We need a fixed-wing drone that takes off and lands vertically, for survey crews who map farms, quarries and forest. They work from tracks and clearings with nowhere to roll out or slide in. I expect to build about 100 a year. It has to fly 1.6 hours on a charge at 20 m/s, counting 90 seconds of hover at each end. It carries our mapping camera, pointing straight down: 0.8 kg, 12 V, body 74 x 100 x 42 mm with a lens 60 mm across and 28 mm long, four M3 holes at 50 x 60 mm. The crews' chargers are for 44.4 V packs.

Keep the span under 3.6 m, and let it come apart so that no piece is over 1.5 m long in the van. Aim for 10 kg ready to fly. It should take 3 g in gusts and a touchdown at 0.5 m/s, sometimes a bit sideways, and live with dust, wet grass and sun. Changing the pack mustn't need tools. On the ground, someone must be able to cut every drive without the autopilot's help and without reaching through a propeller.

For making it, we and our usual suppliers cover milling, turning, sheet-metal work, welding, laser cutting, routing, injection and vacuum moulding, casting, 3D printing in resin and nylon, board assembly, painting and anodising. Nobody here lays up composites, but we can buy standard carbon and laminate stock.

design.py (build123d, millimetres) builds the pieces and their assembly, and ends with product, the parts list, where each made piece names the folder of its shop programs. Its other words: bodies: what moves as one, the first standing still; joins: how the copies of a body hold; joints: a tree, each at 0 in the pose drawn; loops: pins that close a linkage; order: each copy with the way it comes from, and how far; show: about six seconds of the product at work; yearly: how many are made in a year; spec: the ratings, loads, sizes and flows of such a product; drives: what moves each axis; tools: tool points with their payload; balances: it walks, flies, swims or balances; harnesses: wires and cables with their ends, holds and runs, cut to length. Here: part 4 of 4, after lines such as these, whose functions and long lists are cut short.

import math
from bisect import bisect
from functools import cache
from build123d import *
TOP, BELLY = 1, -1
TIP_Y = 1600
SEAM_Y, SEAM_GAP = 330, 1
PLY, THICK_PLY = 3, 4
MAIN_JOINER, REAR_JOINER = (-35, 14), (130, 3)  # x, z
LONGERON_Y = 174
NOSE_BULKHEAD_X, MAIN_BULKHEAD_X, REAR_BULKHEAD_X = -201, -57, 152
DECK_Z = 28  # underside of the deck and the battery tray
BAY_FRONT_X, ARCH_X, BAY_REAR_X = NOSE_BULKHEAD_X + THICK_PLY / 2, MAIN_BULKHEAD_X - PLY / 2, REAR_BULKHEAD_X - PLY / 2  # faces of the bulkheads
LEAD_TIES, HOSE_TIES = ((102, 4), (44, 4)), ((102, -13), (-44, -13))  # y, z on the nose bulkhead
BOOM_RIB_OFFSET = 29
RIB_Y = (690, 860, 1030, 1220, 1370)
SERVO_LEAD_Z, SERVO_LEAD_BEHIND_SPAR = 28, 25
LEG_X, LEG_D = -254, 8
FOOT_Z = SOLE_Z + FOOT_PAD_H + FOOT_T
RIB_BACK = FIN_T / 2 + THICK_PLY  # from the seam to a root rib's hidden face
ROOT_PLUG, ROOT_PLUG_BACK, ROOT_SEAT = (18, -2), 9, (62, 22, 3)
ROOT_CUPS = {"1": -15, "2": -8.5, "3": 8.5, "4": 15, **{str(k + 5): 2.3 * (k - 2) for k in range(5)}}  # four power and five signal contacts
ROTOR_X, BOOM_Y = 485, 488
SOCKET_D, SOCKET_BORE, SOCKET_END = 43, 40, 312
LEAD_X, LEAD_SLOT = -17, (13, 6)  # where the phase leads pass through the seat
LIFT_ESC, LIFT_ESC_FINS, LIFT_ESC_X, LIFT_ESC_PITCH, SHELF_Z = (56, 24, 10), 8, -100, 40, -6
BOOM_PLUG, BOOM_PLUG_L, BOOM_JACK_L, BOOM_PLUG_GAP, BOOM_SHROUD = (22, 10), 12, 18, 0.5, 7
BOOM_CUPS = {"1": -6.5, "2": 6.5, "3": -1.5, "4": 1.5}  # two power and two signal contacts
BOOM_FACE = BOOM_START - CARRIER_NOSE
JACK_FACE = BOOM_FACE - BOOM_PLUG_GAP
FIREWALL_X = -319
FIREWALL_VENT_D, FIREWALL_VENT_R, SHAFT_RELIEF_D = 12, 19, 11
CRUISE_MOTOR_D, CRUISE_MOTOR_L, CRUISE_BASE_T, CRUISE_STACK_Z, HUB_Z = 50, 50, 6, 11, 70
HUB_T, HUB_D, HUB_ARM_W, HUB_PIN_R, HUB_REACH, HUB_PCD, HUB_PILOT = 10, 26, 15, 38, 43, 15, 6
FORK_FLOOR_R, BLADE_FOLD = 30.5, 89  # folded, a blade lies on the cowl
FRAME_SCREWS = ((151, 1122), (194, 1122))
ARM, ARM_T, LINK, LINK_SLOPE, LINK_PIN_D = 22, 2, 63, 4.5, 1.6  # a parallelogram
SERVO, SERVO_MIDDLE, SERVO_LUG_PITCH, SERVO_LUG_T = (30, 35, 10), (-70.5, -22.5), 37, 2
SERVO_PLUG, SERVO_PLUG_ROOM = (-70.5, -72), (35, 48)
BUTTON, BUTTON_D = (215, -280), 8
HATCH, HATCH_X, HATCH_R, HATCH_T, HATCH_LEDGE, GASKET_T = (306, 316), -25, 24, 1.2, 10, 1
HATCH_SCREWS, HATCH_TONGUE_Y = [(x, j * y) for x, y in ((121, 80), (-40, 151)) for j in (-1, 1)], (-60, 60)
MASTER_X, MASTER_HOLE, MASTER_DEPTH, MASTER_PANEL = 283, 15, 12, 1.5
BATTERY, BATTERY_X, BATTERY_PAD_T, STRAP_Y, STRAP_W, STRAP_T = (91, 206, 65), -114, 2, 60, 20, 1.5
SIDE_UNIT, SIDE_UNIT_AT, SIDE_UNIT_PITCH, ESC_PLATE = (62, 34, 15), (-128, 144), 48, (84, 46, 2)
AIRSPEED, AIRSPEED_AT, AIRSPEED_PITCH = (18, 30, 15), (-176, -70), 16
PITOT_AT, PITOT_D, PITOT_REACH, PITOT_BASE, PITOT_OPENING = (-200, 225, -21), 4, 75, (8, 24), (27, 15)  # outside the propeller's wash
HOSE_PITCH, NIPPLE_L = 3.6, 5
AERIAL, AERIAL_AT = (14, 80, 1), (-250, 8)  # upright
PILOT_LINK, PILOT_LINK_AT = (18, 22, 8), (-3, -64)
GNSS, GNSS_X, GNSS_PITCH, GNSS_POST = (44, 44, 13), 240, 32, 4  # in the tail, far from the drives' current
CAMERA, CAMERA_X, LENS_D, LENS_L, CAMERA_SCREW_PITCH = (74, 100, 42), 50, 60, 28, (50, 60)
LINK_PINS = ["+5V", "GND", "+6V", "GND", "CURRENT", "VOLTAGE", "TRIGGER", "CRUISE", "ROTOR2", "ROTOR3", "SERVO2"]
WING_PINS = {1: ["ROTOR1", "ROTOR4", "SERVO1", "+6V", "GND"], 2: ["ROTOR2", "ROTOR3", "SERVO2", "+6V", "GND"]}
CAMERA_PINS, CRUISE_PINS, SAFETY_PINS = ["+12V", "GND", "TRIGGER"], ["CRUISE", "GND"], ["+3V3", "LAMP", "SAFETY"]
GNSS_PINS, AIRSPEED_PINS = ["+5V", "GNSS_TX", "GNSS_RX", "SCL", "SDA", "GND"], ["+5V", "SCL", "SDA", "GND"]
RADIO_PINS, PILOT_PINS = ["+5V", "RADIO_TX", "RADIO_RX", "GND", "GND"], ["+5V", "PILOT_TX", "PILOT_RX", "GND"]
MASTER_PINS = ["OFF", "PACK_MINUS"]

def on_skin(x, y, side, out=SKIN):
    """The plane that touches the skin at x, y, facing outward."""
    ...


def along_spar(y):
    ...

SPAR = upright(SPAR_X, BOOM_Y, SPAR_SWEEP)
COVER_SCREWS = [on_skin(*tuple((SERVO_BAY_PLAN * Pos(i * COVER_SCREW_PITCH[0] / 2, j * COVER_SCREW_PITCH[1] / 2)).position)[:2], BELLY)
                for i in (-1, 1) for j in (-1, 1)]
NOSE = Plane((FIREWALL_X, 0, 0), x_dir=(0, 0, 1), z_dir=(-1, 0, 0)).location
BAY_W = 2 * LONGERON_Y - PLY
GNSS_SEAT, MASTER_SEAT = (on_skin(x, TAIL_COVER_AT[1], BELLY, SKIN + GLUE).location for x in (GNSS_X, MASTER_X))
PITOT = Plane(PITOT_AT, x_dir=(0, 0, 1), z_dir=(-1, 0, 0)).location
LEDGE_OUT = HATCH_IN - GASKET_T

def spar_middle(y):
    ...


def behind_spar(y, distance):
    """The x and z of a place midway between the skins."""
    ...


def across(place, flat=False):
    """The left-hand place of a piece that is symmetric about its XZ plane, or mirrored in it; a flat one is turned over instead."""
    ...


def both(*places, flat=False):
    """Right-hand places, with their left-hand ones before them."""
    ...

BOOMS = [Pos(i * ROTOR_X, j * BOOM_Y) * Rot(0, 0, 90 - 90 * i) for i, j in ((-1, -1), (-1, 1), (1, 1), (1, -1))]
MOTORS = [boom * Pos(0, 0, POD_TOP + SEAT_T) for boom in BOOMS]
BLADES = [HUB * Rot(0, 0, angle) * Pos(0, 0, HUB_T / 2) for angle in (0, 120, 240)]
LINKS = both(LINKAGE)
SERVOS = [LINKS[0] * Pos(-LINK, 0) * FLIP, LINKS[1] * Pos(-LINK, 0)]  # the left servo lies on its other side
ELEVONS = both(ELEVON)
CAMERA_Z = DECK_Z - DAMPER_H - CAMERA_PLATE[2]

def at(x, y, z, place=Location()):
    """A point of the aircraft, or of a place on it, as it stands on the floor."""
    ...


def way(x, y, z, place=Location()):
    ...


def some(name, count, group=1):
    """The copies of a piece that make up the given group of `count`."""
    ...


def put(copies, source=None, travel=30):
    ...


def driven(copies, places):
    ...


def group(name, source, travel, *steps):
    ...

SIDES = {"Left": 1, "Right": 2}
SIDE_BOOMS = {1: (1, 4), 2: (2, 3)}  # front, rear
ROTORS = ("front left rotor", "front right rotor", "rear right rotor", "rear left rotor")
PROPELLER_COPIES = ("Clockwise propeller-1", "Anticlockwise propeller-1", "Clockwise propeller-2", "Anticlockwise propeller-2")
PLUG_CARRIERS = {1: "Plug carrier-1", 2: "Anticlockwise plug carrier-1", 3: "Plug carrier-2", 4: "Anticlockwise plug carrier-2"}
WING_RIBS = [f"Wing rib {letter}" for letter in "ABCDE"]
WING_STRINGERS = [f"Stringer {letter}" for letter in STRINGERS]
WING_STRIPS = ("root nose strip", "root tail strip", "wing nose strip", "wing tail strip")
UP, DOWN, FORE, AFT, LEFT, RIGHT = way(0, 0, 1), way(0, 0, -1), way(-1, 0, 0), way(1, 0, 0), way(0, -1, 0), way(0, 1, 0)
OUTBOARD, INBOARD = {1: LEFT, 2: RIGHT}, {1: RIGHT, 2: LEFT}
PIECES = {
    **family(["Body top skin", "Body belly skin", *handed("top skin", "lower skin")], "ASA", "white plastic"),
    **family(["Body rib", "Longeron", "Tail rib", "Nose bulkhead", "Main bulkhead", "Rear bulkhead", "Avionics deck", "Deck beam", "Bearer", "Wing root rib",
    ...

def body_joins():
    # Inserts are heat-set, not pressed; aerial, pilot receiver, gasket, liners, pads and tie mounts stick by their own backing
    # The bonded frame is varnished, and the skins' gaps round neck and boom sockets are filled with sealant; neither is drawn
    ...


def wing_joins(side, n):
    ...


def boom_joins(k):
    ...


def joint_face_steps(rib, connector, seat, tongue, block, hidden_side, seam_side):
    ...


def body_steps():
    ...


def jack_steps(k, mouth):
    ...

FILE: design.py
def wing_steps(side, n):
    link, elevon, (front, rear) = LINKS[n - 1], ELEVONS[n - 1], SIDE_BOOMS[n]

    def own(*places):
        return both(*places)[(n - 1) * len(places):]

    return group(
        f"{side} wing", OUTBOARD[n], 160,
        put(f"Spar-{n}"), put(f"Lower spar cap-{n}", DOWN),
        *group(f"{side} boom box", UP, 90, put(f"Inner boom rib-{n}"), put([f"Front boom former-{n}", f"Rear boom former-{n}"], OUTBOARD[n]),
               put(f"Outer boom rib-{n}", OUTBOARD[n])),
        put([f"{name}-{n}" for name in WING_RIBS], UP, 60), put([f"{name}-{n}" for name in ("Top spar cap", *WING_STRINGERS)], UP, 70),
        *group(f"{side} root rib", INBOARD[n], 50,
               *joint_face_steps(f"Wing root rib-{n}", f"Root plug-{n}", 2 * n, 2 * n - 1, 2 * n, OUTBOARD[n], INBOARD[n])),
        put([f"Main wing sleeve-{n}", f"Rear wing sleeve-{n}"], INBOARD[n], 150),
        put(f"Boom socket-{n}", FORE, 600), put(f"Port bush-{n}", INBOARD[n], 20), put(f"Leg socket-{n}", DOWN),
        *jack_steps(front, FORE), *jack_steps(rear, AFT),
        *group(f"{side} lower shell", DOWN, 60, put(f"{side} lower skin-1"), put([f"{side} {name}-1" for name in WING_STRIPS], UP, 50)),
        put([f"Hinge web-{n}", f"{side} tip plug-1", f"{side} servo frame-1"], UP, 40),
        put([f"Servo case-{n}", f"Servo arm-{n}"], way(0, 0, -1, link)), put(some("Servo screw", 2, n), way(0, 0, -1, link)),
        put(f"{side} top skin-1", UP, 80), *driven(some("Frame screw", 2, n), own(*[on_skin(x, y, TOP) for x, y in FRAME_SCREWS])),
        put([f"{side} saddle-1", f"{side} boom fairing-1", f"Lock plate-{n}"], UP),
        put(f"{side} servo cover-1", DOWN), *driven(some("Cover screw", 4, n), own(*COVER_SCREWS)),
        put(f"Hinge tape-{n}", way(1, 0, 1)),
        *group(f"{side} elevon", way(1, 0, -0.4), 30, put(f"{side} elevon-1"), put(f"{side} horn-1", way(0, 0, -1, elevon)),
               put(some("Horn screw", 2, n), way(0, 0, 1, elevon))),
        *group(f"{side} pushrod", way(0, 0, -1, link), 20, put(f"Pushrod-{n}"), put(f"Clevis-{2 * n - 1}", way(-1, 0, 0, link)),
               put(f"Clevis-{2 * n}", way(1, 0, 0, link))),
        put(some("Clevis pin", 2, n), way(0, 1, 0, link), 10),
        put(f"Leg-{n}", DOWN), put(f"Foot-{n}", DOWN), put(f"Foot pad-{n}", DOWN))


def boom_steps(k):
    outward, inward = way(1, 0, 0, BOOMS[k - 1]), way(-1, 0, 0, BOOMS[k - 1])
    return [*group(f"boom {k}", outward, 110,
                   put(f"Motor pod-{k}"), put(some("Pod insert", 2, k), DOWN), put(some("Motor sleeve", 4, k), UP),
                   {"put": [f"Backing plate-{k}"], "path": [[13 * v for v in DOWN], [80 * v for v in inward]]},
                   put([f"Motor seat-{k}", f"Lift controller-{k}"], UP), put(some("Controller screw", 2, k), DOWN),
                   put([f"Lift motor {part}-{k}" for part in ("base", "windings", "bell")], UP), put(some("Lift motor screw", 4, k), DOWN, 55),
                   put(f"Boom tube-{k}", inward, 110), put(some("Pod screw", 2, k), DOWN),
                   put(f"Ferrule-{k}", inward, 80), put(PLUG_CARRIERS[k], inward), put(f"Carrier pin-{k}", DOWN), put(f"Boom plug-{k}", inward)),
            put(f"Boom screw-{k}", UP)]


def last_steps():
    return [
        *group("camera", DOWN, 110, put("Camera-1"), put("Camera plate-1", UP), put(some("Camera screw", 4), UP)),
        put(some("Damper screw", 4), DOWN, 100),
        put("Battery-1", DOWN, 110), {"put": some("Battery strap", 2), "in_place": "threaded"},
        {"group": "hatch", "steps": [put("Hatch-1"), put("Camera window-1", UP)]},
        {"put": ["@hatch"], "turn": {"at": at(*on_skin(HATCH_X - HATCH[0] / 2 + HATCH_LEDGE, HATCH_TONGUE_Y[0], BELLY, LEDGE_OUT).origin), "axis": RIGHT, "angle": 5},
         "path": [[8 * v for v in way(1, 0, -0.35)], [40 * v for v in DOWN]]},
        *driven(some("Hatch screw", 4), [on_skin(x, y, BELLY).location for x, y in HATCH_SCREWS]),
        *group("cruise propeller", FORE, 30, put("Propeller hub-1"), put(some("Cruise blade", 3), FORE),
               *[put(f"{name}-{k + 1}", way(0, sense, 0, place)) for k, place in enumerate(BLADES) for name, sense in (("Blade bolt", 1), ("Blade nut", -1))]),
        put(some("Hub screw", 3), FORE), put(list(PROPELLER_COPIES), UP), put(some("Propeller washer", 4), UP), put(some("Propeller screw", 8), UP)]


ELEVON_TRAVEL = 25
BODIES = {"airframe": [], "cruise propeller": ["Cruise motor rotor-1", "Propeller hub-1", *some("Hub screw", 3), *some("Blade bolt", 3), *some("Blade nut", 3)]}
JOINTS, LOOPS, DRIVES = [], [], []
for k, rotor in enumerate(ROTORS, 1):
    BODIES[rotor] = [f"Lift motor bell-{k}", PROPELLER_COPIES[k - 1], f"Propeller washer-{k}", *some("Propeller screw", 2, k)]
    JOINTS.append({"name": rotor, "type": "hinge", "on": "airframe", "moves": rotor, "at": at(0, 0, 0, MOTORS[k - 1]), "axis": UP})
    DRIVES.append({"joint": rotor, "by": [f"Lift motor base-{k}", f"Lift motor bell-{k}"], "rated": 0.6, "peak": 1.05, "speed": 42000, "brake": False})
JOINTS.append({"name": "cruise propeller", "type": "hinge", "on": "airframe", "moves": "cruise propeller", "at": at(0, 0, 0, NOSE), "axis": FORE})
DRIVES.append({"joint": "cruise propeller", "by": ["Cruise motor stator-1", "Cruise motor rotor-1"], "rated": 0.6, "peak": 1.1, "speed": 37200, "brake": False})
# The cruise blades fold aft, against the friction that their bolts set, and fling open as the motor starts.
for k, place in enumerate(BLADES, 1):
    BODIES[f"cruise blade {k}"] = [f"Cruise blade-{k}"]
    JOINTS.append({"name": f"cruise blade {k}", "type": "hinge", "on": "cruise propeller", "moves": f"cruise blade {k}", "at": at(HUB_PIN_R, 0, 0, place),
                   "axis": way(0, 1, 0, place), "range": [0, BLADE_FOLD], "holds_by": ["Propeller hub-1", f"Cruise blade-{k}"]})
for side, n in SIDES.items():
    name, link = side.lower(), LINKS[n - 1]
    axis = way(0, 1, 0, link)
    BODIES[f"{name} elevon"] = [f"{side} elevon-1", f"{side} horn-1", *some("Horn screw", 2, n)]
    BODIES[f"{name} servo arm"] = [f"Servo arm-{n}"]
    BODIES[f"{name} pushrod"] = [f"Pushrod-{n}", *some("Clevis", 2, n), *some("Clevis pin", 2, n)]
    JOINTS += [
        {"name": f"{name} elevon servo", "type": "hinge", "on": "airframe", "moves": f"{name} servo arm", "at": at(0, -8, 0, SERVOS[n - 1]),
         "axis": axis, "range": [-ELEVON_TRAVEL, ELEVON_TRAVEL]},
        {"name": f"{name} elevon", "type": "hinge", "on": "airframe", "moves": f"{name} elevon", "at": at(0, 0, 0, link), "axis": axis,
         "range": [-ELEVON_TRAVEL, ELEVON_TRAVEL], "flexes": f"Hinge tape-{n}"},
        {"name": f"{name} pushrod", "type": "hinge", "on": f"{name} servo arm", "moves": f"{name} pushrod", "at": at(-LINK, 0, -ARM, link), "axis": axis}]
    LOOPS.append({"between": [f"{name} pushrod", f"{name} elevon"], "at": at(0, 0, -ARM, link), "axis": axis})
    DRIVES.append({"joint": f"{name} elevon servo", "by": [f"Servo case-{n}", f"Servo arm-{n}"], "rated": 0.3, "peak": 0.9, "speed": 400, "brake": False})


def flight(rotor_turns, cruise_turns, left, right, seconds):
    return {"move": {**{rotor: 360 * rotor_turns * (-1) ** k for k, rotor in enumerate(ROTORS, 1)}, "cruise propeller": 360 * cruise_turns,
                     "left elevon servo": left, "right elevon servo": right}, "seconds": seconds, "steady": True}


# ================================================================ wiring
COLOURS = {"GND": "black", "+6V": "red", "+5V": "red", "+3V3": "red", "+12V": "red"}
SIGNAL_COLOURS = ("white", "yellow", "orange", "green", "blue", "brown", "grey")


def end(copy, by, point, out, row=(0, 1, 0), place=Location(), pins=None, **more):
    """Where wires leave a bought unit; pins gives each contact's distance along the row."""
    if pins:
        more["pins"] = {pin: at(*(Vector(point) + Vector(row) * aside), place) for pin, aside in pins.items()}
    return {"on": copy, "by": by, "at": at(*point, place), "out": way(*out, place), "row": way(*row, place), **more}


def power_socket(reference, **more):
    return {"board": "Power board-1", "ref": reference, **more}


def autopilot_socket(reference):
    return {"board": "Autopilot board-1", "ref": reference}


def tied(copy, point, along):
    return {"tie": copy, "at": at(*point), "along": along}


def taped(copy, point, along):
    return {"by": "tape", "on": copy, "at": at(*point), "along": along}


def supply(a, b, size, amps, plus, minus="GND", first=1):
    return [[minus, f"{a}.{first}", f"{b}.1", f"{size} silicone black", amps], [plus, f"{a}.{first + 1}", f"{b}.2", f"{size} silicone red", amps]]


def signals(nets, a, b, size="AWG26", amps=0.5, skip=(0, 0)):
    """One wire for each net; `skip` counts the contacts that are passed over first at each end."""
    return [[net, f"{a}.{k + 1 + skip[0]}", f"{b}.{k + 1 + skip[1]}", f"{size} {COLOURS.get(net, SIGNAL_COLOURS[k % 7])}", amps if net in COLOURS else 0.01]
            for k, net in enumerate(nets)]


def phases(motor, size, amps):
    return [[f"{motor} {phase}", f"controller.{k}", f"motor.{k}", f"{size} silicone {colour}", amps]
            for k, (phase, colour) in enumerate(zip("UVW", ("blue", "yellow", "orange")), 1)]


def harness(name, after, ends, runs, wires=(), holds=(), cables=()):
    return {"name": name, "after": after, "ends": ends, "holds": dict(holds), "runs": runs, "wires": list(wires), "cables": list(cables)}


def twisted(*via):
    return {"via": list(via), "cover": "twisted"}


def braided(*via):
    return {"via": list(via), "cover": "braid"}


HOVER_AMPS = 11  # to one lift controller
LIKE_OUTLETS = "either outlet serves either wing: they are fused and pinned alike"


def wing_feeds(n):
    """Each rotor has its own fused pair, from the power board to the root connector."""
    return [wire for pin, k in enumerate(SIDE_BOOMS[n], 1) for wire in (
        ["GND", f"power.{pin + 2}", f"root.{2 * pin - 1}", "AWG14 silicone black", HOVER_AMPS],
        [f"LIFT{k}", f"power.{pin}", f"root.{2 * pin}", "AWG14 silicone red", HOVER_AMPS])]


def root_end(copy, hand, outward):
    """The wires are threaded first, and have the slack to be soldered outside the rib."""
    y = hand * (SEAM_Y + outward * (RIB_BACK + ROOT_PLUG_BACK))
    return end(copy, "solder", (ROOT_PLUG[0], y, ROOT_PLUG[1]), (0, hand * outward, 0), (1, 0, 0), pins=ROOT_CUPS, fitted_in_place=True)


def body_harnesses():
    unit_front, unit_rear, unit_y = SIDE_UNIT_AT[0] - SIDE_UNIT[0] / 2, SIDE_UNIT_AT[0] + SIDE_UNIT[0] / 2, SIDE_UNIT_AT[1]
    unit_z, wall_y = DECK_Z - SIDE_UNIT[2] / 2, BAY_W / 2
    main_plug = {"by": "AS150", "at": at(-45, 132, -26), "row": LEFT}
    lines = {"total": HOSE_PITCH / 2, "static": -HOSE_PITCH / 2}
    return [
        harness("Battery lead", "Battery-1",
                {"pack": end("Battery-1", "lead", (BATTERY_X - 15, BATTERY[1] / 2, -20), (0, 1, 0), (0, 0, 1), pitch=8),
                 "plug": {**main_plug, "out": FORE, "mates": "Main lead.plug"}},
                [["pack", 85, "plug"]], supply("pack", "plug", "AWG8", 55, "PACK", "PACK_MINUS")),
        harness("Main lead", "@cruise drive",
                {"plug": {**main_plug, "out": AFT, "mates": "Battery lead.plug"}, "board": power_socket("J1")},
                [["plug", 49, "board"]], supply("plug", "board", "AWG8", 55, "PACK", "PACK_MINUS")),
        harness("Master lead", "@belly",
                {"board": power_socket("J9"), "switch": end("Master switch-1", "solder", (0, 0, -MASTER_DEPTH), (0, 0, -1), place=MASTER_SEAT, pitch=5)},
                [twisted("board", 70, "sleeve", 130, at(REAR_BULKHEAD_X, 45, -6), "rib", 190, at(200, 0, -6), at(260, -35, 0), "switch")],
                signals(MASTER_PINS, "board", "switch"),
                {"sleeve": tied("Rear body sleeve-1", (REAR_JOINER[0], 95, -5.6), LEFT), "rib": taped("Tail rib-1", (163, 3.2, -4), AFT)}),
        harness("Board link", "@cruise drive", {"power": power_socket("J5"), "autopilot": autopilot_socket("J1")},
                [braided("power", 85, at(116, 66, -24), "right", 65, "left", 95, at(106, -80, -14), "autopilot")], signals(LINK_PINS, "power", "autopilot", "AWG24", 1),
                {name: tied("Rear body sleeve-1", (REAR_JOINER[0], y, -7.5), LEFT) for name, y in (("right", 30), ("left", -30))}),
        harness("Left root feed", "@cruise drive",
                {"power": power_socket("J2", keyed=LIKE_OUTLETS), "signal": autopilot_socket("J2"), "root": root_end("Root socket-1", -1, -1)},
                [twisted("power", 130, at(4, 70, -44), at(-20, 48, -16), "right", 110, "left", 145, at(14, -168, -14), "fork"),
                 twisted("signal", 100, at(36, -158, -10), "fork"), braided("fork", 135, "root")],
                wing_feeds(1) + signals(WING_PINS[1], "signal", "root", "AWG24", 1, skip=(0, 4)),
                {**{name: tied("Main body sleeve-1", (-23.5, y, -0.6), LEFT) for name, y in (("right", 15), ("left", -90))},
                 "fork": {"at": at(20, -215, -6), "along": LEFT}}),
        harness("Right root feed", "@cruise drive",
                {"power": power_socket("J4", keyed=LIKE_OUTLETS), "signal": power_socket("J7"), "root": root_end("Root socket-2", 1, -1)},
                [twisted("power", 125, at(54, 105, -40), "edge", 45, "fork"), twisted("signal", 100, at(72, 172, -18), "fork"), braided("fork", 140, "root")],
                wing_feeds(2) + signals(WING_PINS[2], "signal", "root", "AWG24", 1, skip=(0, 4)),
                {"edge": taped("Longeron-2", (52, LONGERON_Y, -31), RIGHT), "fork": {"at": at(48, 212, -14), "along": RIGHT}}),
        harness("Cruise feed", "@cruise drive",
                {"power": power_socket("J3"), "signal": power_socket("J8"),
                 "controller": end("Cruise controller-1", "lead", (unit_rear, unit_y, unit_z), (1, 0, 0), pins=BOOM_CUPS)},
                [twisted("power", 145, at(70, 112, -30), at(50, 150, -38), "edge", 60, "wall"), twisted("signal", 115, at(40, 164, -8), "wall"),
                 ["wall", 95, at(-62, 158, 4), "controller"]],
                supply("power", "controller", "AWG14", 11, "THRUST") + signals(CRUISE_PINS, "signal", "controller", amps=0.01, skip=(0, 2)),
                {name: taped("Longeron-2", (x, wall_y - 4.2, z), FORE) for name, x, z in (("edge", 22, -42), ("wall", -24, -14))}),
        harness("Cruise phases", "@cruise drive",
                {"controller": end("Cruise controller-1", "solder", (unit_front, unit_y, unit_z), (-1, 0, 0), pitch=7),
                 "motor": end("Cruise motor stator-1", "lead", (FIREWALL_X - CRUISE_STACK_Z, FIREWALL_VENT_R, 0), (1, 0, 0), (0, 0, 1), pitch=3.8)},
                [["controller", 65, at(-184, 132, 14), "wall", 60, "neck", 170, at(-204, 14, 0), "motor"]], phases("cruise", "AWG14", 11),
                {name: tied(f"Tie mount-{k}", (BAY_FRONT_X + 8, *place), LEFT) for k, name, place in zip((1, 2), ("wall", "neck"), LEAD_TIES)}),
        harness("Receiver lead", "@belly",
                {"board": autopilot_socket("J3"),
                 "unit": end("Satellite receiver-1", "JST GH 6", (-GNSS[0] / 2, 0, -GNSS_POST - GNSS[2] / 2), (-1, 0, 0), place=GNSS_SEAT)},
                [twisted("board", 75, at(95, -62, 6), "deck", 150, at(REAR_BULKHEAD_X, -52, 4), "unit")], signals(GNSS_PINS, "board", "unit", "AWG28", 0.15),
                {"deck": taped("Avionics deck-1", (116, -56, DECK_Z - 1.6), AFT)}),
        harness("Pilot lead", "@cruise drive",
                {"board": autopilot_socket("J8"),
                 "unit": end("Pilot receiver-1", "solder", (PILOT_LINK_AT[0], PILOT_LINK_AT[1] - PILOT_LINK[1] / 2, DECK_Z - PILOT_LINK[2] / 2), (0, -1, 0), (1, 0, 0), pitch=2.5)},
                [twisted("unit", 55, "board")], signals(PILOT_PINS, "board", "unit", "AWG28", 0.1)),
        harness("Radio lead", "@cruise drive",
                {"board": autopilot_socket("J4"), "unit": end("Radio-1", "JST GH 5", (unit_rear, -unit_y, unit_z), (1, 0, 0))},
                [twisted("unit", 80, at(-64, -156, 2), "wall", 90, at(8, -140, -2), "board")], signals(RADIO_PINS, "board", "unit", amps=0.8),
                {"wall": taped("Longeron-1", (-32, 1.8 - wall_y, -10), AFT)}),
        harness("Aerial lead", "@cruise drive",
                {"radio": end("Radio-1", "U.FL", (-106, -unit_y - 8, DECK_Z - SIDE_UNIT[2]), (0, 0, -1), (1, 0, 0), exit=LEFT),
                 "aerial": end("Aerial-1", "lead", (MAIN_BULKHEAD_X - PLY / 2 - AERIAL[2], *AERIAL_AT), (-1, 0, 0))},
                [["radio", 125, at(-98, -LONGERON_Y, 8), at(-82, -235, 8), "aerial"]], cables=[{"kind": "coax", "d": 1.13, "from": "radio", "to": "aerial", "amps": 0.1}]),
        harness("Airspeed lead", "@cruise drive",
                {"board": autopilot_socket("J5"),
                 "unit": end("Airspeed sensor-1", "JST GH 4", (AIRSPEED_AT[0], AIRSPEED_AT[1] - AIRSPEED[1] / 2, DECK_Z - AIRSPEED[2] / 2), (0, -1, 0), (1, 0, 0))},
                [twisted("unit", 110, at(-168, -114, 23), "tray", 150, at(-62, -118, 4), at(-26, -106, -12), at(14, -98, -6), "board")],
                signals(AIRSPEED_PINS, "board", "unit", "AWG28", 0.01), {"tray": taped("Battery tray-1", (-92, -120.5, DECK_Z - 1.3), AFT)}),
        harness("Pitot hose", "@belly",
                {**{f"{line} port": end("Airspeed sensor-1", "fitting", (AIRSPEED_AT[0] + aside, AIRSPEED_AT[1], DECK_Z - AIRSPEED[2] - NIPPLE_L), (0, 0, -1))
                    for line, aside in lines.items()},
                 **{line: end("Pitot tube-1", "fitting", (aside, 0, -PITOT_BASE[1] - NIPPLE_L), (0, 0, -1), place=PITOT) for line, aside in lines.items()}},
                [["left", 150, "right", 90, "edge"], *[[f"{line} port", 45, "left"] for line in lines], *[["edge", 110, line] for line in lines]],
                holds={**{name: tied(f"Tie mount-{k}", (BAY_FRONT_X + 7, *place), RIGHT) for k, name, place in zip((3, 4), ("right", "left"), HOSE_TIES)},
                       "edge": taped("Longeron-2", (-150, LONGERON_Y, -22.5), RIGHT)},
                cables=[{"kind": "silicone hose 3x1.5", "d": 3, "from": f"{line} port", "to": line} for line in lines]),
        harness("Safety lead", "@body top",
                {"board": autopilot_socket("J6"), "switch": end("Safety switch-1", "solder", (0, 0, -12), (0, 0, -1), place=on_skin(*BUTTON, TOP).location, pitch=2)},
                [twisted("switch", 115, at(190, -280, -6), at(REAR_BULKHEAD_X, -276, -6), "sleeve", 140, at(90, -LONGERON_Y, -10), "board")],
                signals(SAFETY_PINS, "board", "switch", "AWG28", 0.01), {"sleeve": tied("Rear body sleeve-1", (REAR_JOINER[0], -240, -5.2), RIGHT)}),
        harness("Camera lead", "@camera",
                {"board": power_socket("J6"), "unit": end("Camera-1", "JST GH 3", (CAMERA_X + CAMERA[0] / 2, 0, CAMERA_Z - CAMERA[2] / 2), (1, 0, 0))},
                [twisted("board", 85, at(104, 96, -16), "sleeve", 85, at(112, 14, 0), "unit")], signals(CAMERA_PINS, "board", "unit", amps=0.3),
                {"sleeve": tied("Rear body sleeve-1", (REAR_JOINER[0] - 8.3, 66, REAR_JOINER[1]), LEFT)})]


def wing_harnesses(side, n):
    """Laid before the top skin closes the wing: from the root plug to the servo's latching plug in its bay, and to both boom jacks."""
    hand, nets = 2 * n - 3, WING_PINS[n]
    link = LINKS[n - 1]
    pair = {"by": "JST SM 3", "at": at(SERVO_PLUG[0], hand * SERVO_PLUG[1], 0, link), "row": way(1, 0, 0, link)}
    ends = {"root": root_end(f"Root plug-{n}", hand, 1),
            "servo": {**pair, "out": way(0, -hand, 0, link), "mates": f"{side} servo lead.plug", "fitted_in_place": True}}
    servo_ends = {"plug": {**pair, "out": way(0, hand, 0, link), "mates": f"{side} wing.servo"},
                  "servo": end(f"Servo case-{n}", "lead", (SERVO_MIDDLE[0] + LINK, SERVO_MIDDLE[1] - SERVO[1] / 2, 0), (0, -1, 0), (1, 0, 0), SERVOS[n - 1], pitch=1.5)}
    ribs = [at(x, hand * y, z) for y in RIB_Y[:3] for x, z in [behind_spar(y, SERVO_LEAD_BEHIND_SPAR)]]
    over_boom = [at(0, hand * (BOOM_Y + j * BOOM_RIB_OFFSET), SERVO_LEAD_Z) for j in (-1, 1)]
    run = twisted("root", 140, at(8, hand * 400, 16), "rib", 180, over_boom[1], "inner", 180, ribs[0], "middle", 210, ribs[1], "outer", 150, ribs[2], "servo")
    spar = SPAR.location if hand > 0 else across(SPAR, flat=True)
    holds = {"rib": {"by": "glue", "on": f"Inner boom rib-{n}", "at": over_boom[0], "along": OUTBOARD[n]},
             **{name: {"by": "glue", "on": f"Spar-{n}", "at": at(along_spar(y), spar_middle(y), hand * 3.8, spar), "along": way(1, 0, 0, spar)}
                for name, y in (("inner", 620), ("middle", 780), ("outer", 970))}}
    return [harness(f"{side} wing", f"Servo case-{n}", ends, [run], signals(nets[2:], "root", "servo", "AWG24", skip=(6, 0)), holds),
            harness(f"{side} servo lead", f"Servo case-{n}", servo_ends, [{"via": ["servo", 24, "plug"], "cover": "bonded"}], signals(nets[2:], "plug", "servo", "AWG24")),
            *[jack_lead(n, k, pin) for pin, k in enumerate(SIDE_BOOMS[n], 1)]]


def jack_lead(n, k, pin):
    """The bare ends are fished through the port and soldered to the root plug. There is slack to draw the jack to the socket's mouth."""
    hand, toward = 2 * n - 3, 2 * pin - 3
    return harness(f"Jack lead {k}", f"Servo case-{n}",
                   {"root": root_end(f"Root plug-{n}", hand, 1),
                    "jack": end(f"Boom jack-{k}", "lead", (JACK_FACE - BOOM_JACK_L, 0, 0), (-1, 0, 0), place=BOOMS[k - 1], pins=BOOM_CUPS)},
                   [twisted("root", 450, at(8 + 9 * toward, hand * 400, 0), at(4 * toward, hand * (BOOM_Y - SOCKET_D / 2), 0), at(30 * toward, hand * (BOOM_Y + 4), 0), "jack")],
                   [*supply("root", "jack", "AWG14", HOVER_AMPS, f"LIFT{k}", first=2 * pin - 1),
                    [f"ROTOR{k}", f"root.{pin + 4}", "jack.3", "AWG26 white", 0.01], ["GND", "root.9", "jack.4", "AWG26 black", 0.01]])


def boom_harnesses(k):
    """The feed is long enough to draw the pod out with its controller."""
    boom, z = BOOMS[k - 1], SHELF_Z + LIFT_ESC[2] / 2
    return [
        harness(f"Boom feed {k}", PLUG_CARRIERS[k],
                {"plug": end(f"Boom plug-{k}", "solder", (BOOM_FACE + BOOM_PLUG_L, 0, 0), (1, 0, 0), place=boom, pins=BOOM_CUPS),
                 "controller": end(f"Lift controller-{k}", "lead", (LIFT_ESC_X - LIFT_ESC[0] / 2, 0, z), (-1, 0, 0), place=boom, pins=BOOM_CUPS)},
                [twisted("plug", 215, "controller")],
                supply("plug", "controller", "AWG14", HOVER_AMPS, f"LIFT{k}") + signals([f"ROTOR{k}", "GND"], "plug", "controller", amps=0.01, skip=(2, 2))),
        harness(f"Rotor phases {k}", f"Lift motor base-{k}",
                {"controller": end(f"Lift controller-{k}", "solder", (LIFT_ESC_X + LIFT_ESC[0] / 2, 0, z), (1, 0, 0), place=boom, pitch=6),
                 "motor": end(f"Lift motor windings-{k}", "lead", (LEAD_X, 0, 6), (0, 0, -1), place=MOTORS[k - 1], pitch=3.8)},
                [["controller", 80, at(-28, 0, 0, boom), at(LEAD_X, 0, 14, boom), "motor"]], phases(f"rotor {k}", "AWG14", 14))]


# Rails: the pack gives 44.4 V through its 80 A slow fuse and the AS150 plug: 7 A in cruise, 44 A for the 90 seconds of a hover,
#   55 A in transition, and 105 A for seconds with all five motors at full power. The wires' amps are those at the drives' rated torque.
#   The master switch under the tail works three MOSFETs in the pack's minus line, without the autopilot: it cuts every drive and rail
#   within milliseconds, and switches on slowly, so that nothing sparks. Its contact closes for off, so a broken lead can't stop a flight.
#   The power board makes 6 V 3 A (servos), 5 V 3 A (autopilot, radio, receivers, air data) and 12 V 1 A (camera), each behind its fuse.
# Lift motors: 21 A at full thrust (45 N at 7000 rpm). Each has a 25 A fuse, its own pair through root and boom connector, and a 40 A
#   controller in its boom; inputs ROTOR1 to ROTOR4.
# Cruise motor: 19 A at full throttle (6200 rpm), by a 25 A fuse, an XT60 and the 60 A controller; input CRUISE.
#   The controllers commutate without sensors and brake electrically; their inputs are opto-isolated, so no motor current takes a signal ground.
# Elevon servos: 6 V and SERVO1, SERVO2 through the root connectors; each has its own position sensor.
# Satellite receiver (UART, I2C), radio and pilot receiver (UART) and air data module (I2C: airspeed and height) have leads to the autopilot.
#   The autopilot reads the safety switch, and gives no drive a signal until it is pressed.
HARNESSES = [*body_harnesses(), *[each for side, n in SIDES.items() for each in wing_harnesses(side, n)],
             *[each for k in (1, 2, 3, 4) for each in boom_harnesses(k)]]

product = {
    "name": "VTOL flying-wing survey drone",
    "yearly": 100,
    "pieces": PIECES,
    "bodies": BODIES,
    "joins": [*body_joins(), *[join for side, n in SIDES.items() for join in wing_joins(side, n)], *[join for k in (1, 2, 3, 4) for join in boom_joins(k)]],
    "joints": JOINTS,
    "loops": LOOPS,
    "drives": DRIVES,
    "tools": [{"on": "Camera plate-1", "at": at(CAMERA_X, 0, CAMERA_Z), "payload_kg": 0.8}],
    "balances": True,
    "harnesses": HARNESSES,
    "order": [*body_steps(), *[step for side, n in SIDES.items() for step in wing_steps(side, n)], put(some("Lock screw", 4), UP),
              *[step for k in (1, 2, 3, 4) for step in boom_steps(k)], *last_steps()],
    "show": [flight(3, 0, 0, 0, 1.2), flight(6, 3, -15, -15, 1.2), flight(6, 6, 25, -25, 1.2), flight(6, 9, -25, 25, 1.2), flight(9, 10, 0, 0, 1.2)],
    "spec": {"size": [None, 2 * TIP_Y, None], "grams": 10000, "volts": 44.4, "run_hours": 1.6,
             # A rotor's full thrust; pack, camera and a leg in a landing at 0.5 m/s, which is 4.5 g; a sideways landing; a stalled servo.
             "loads": [{"on": "Lift motor base-3", "newtons": 45, "way": UP}, {"on": "Battery tray-1", "newtons": 120, "way": DOWN},
                       {"on": "Camera plate-1", "newtons": 35, "way": DOWN}, {"on": "Foot-1", "newtons": 150, "way": UP},
                       {"on": "Leg-2", "newtons": 35, "way": LEFT, "at": at(LEG_X, BOOM_Y, FOOT_Z)}, {"joint": "right elevon servo", "newton_metres": 0.9}]},
}
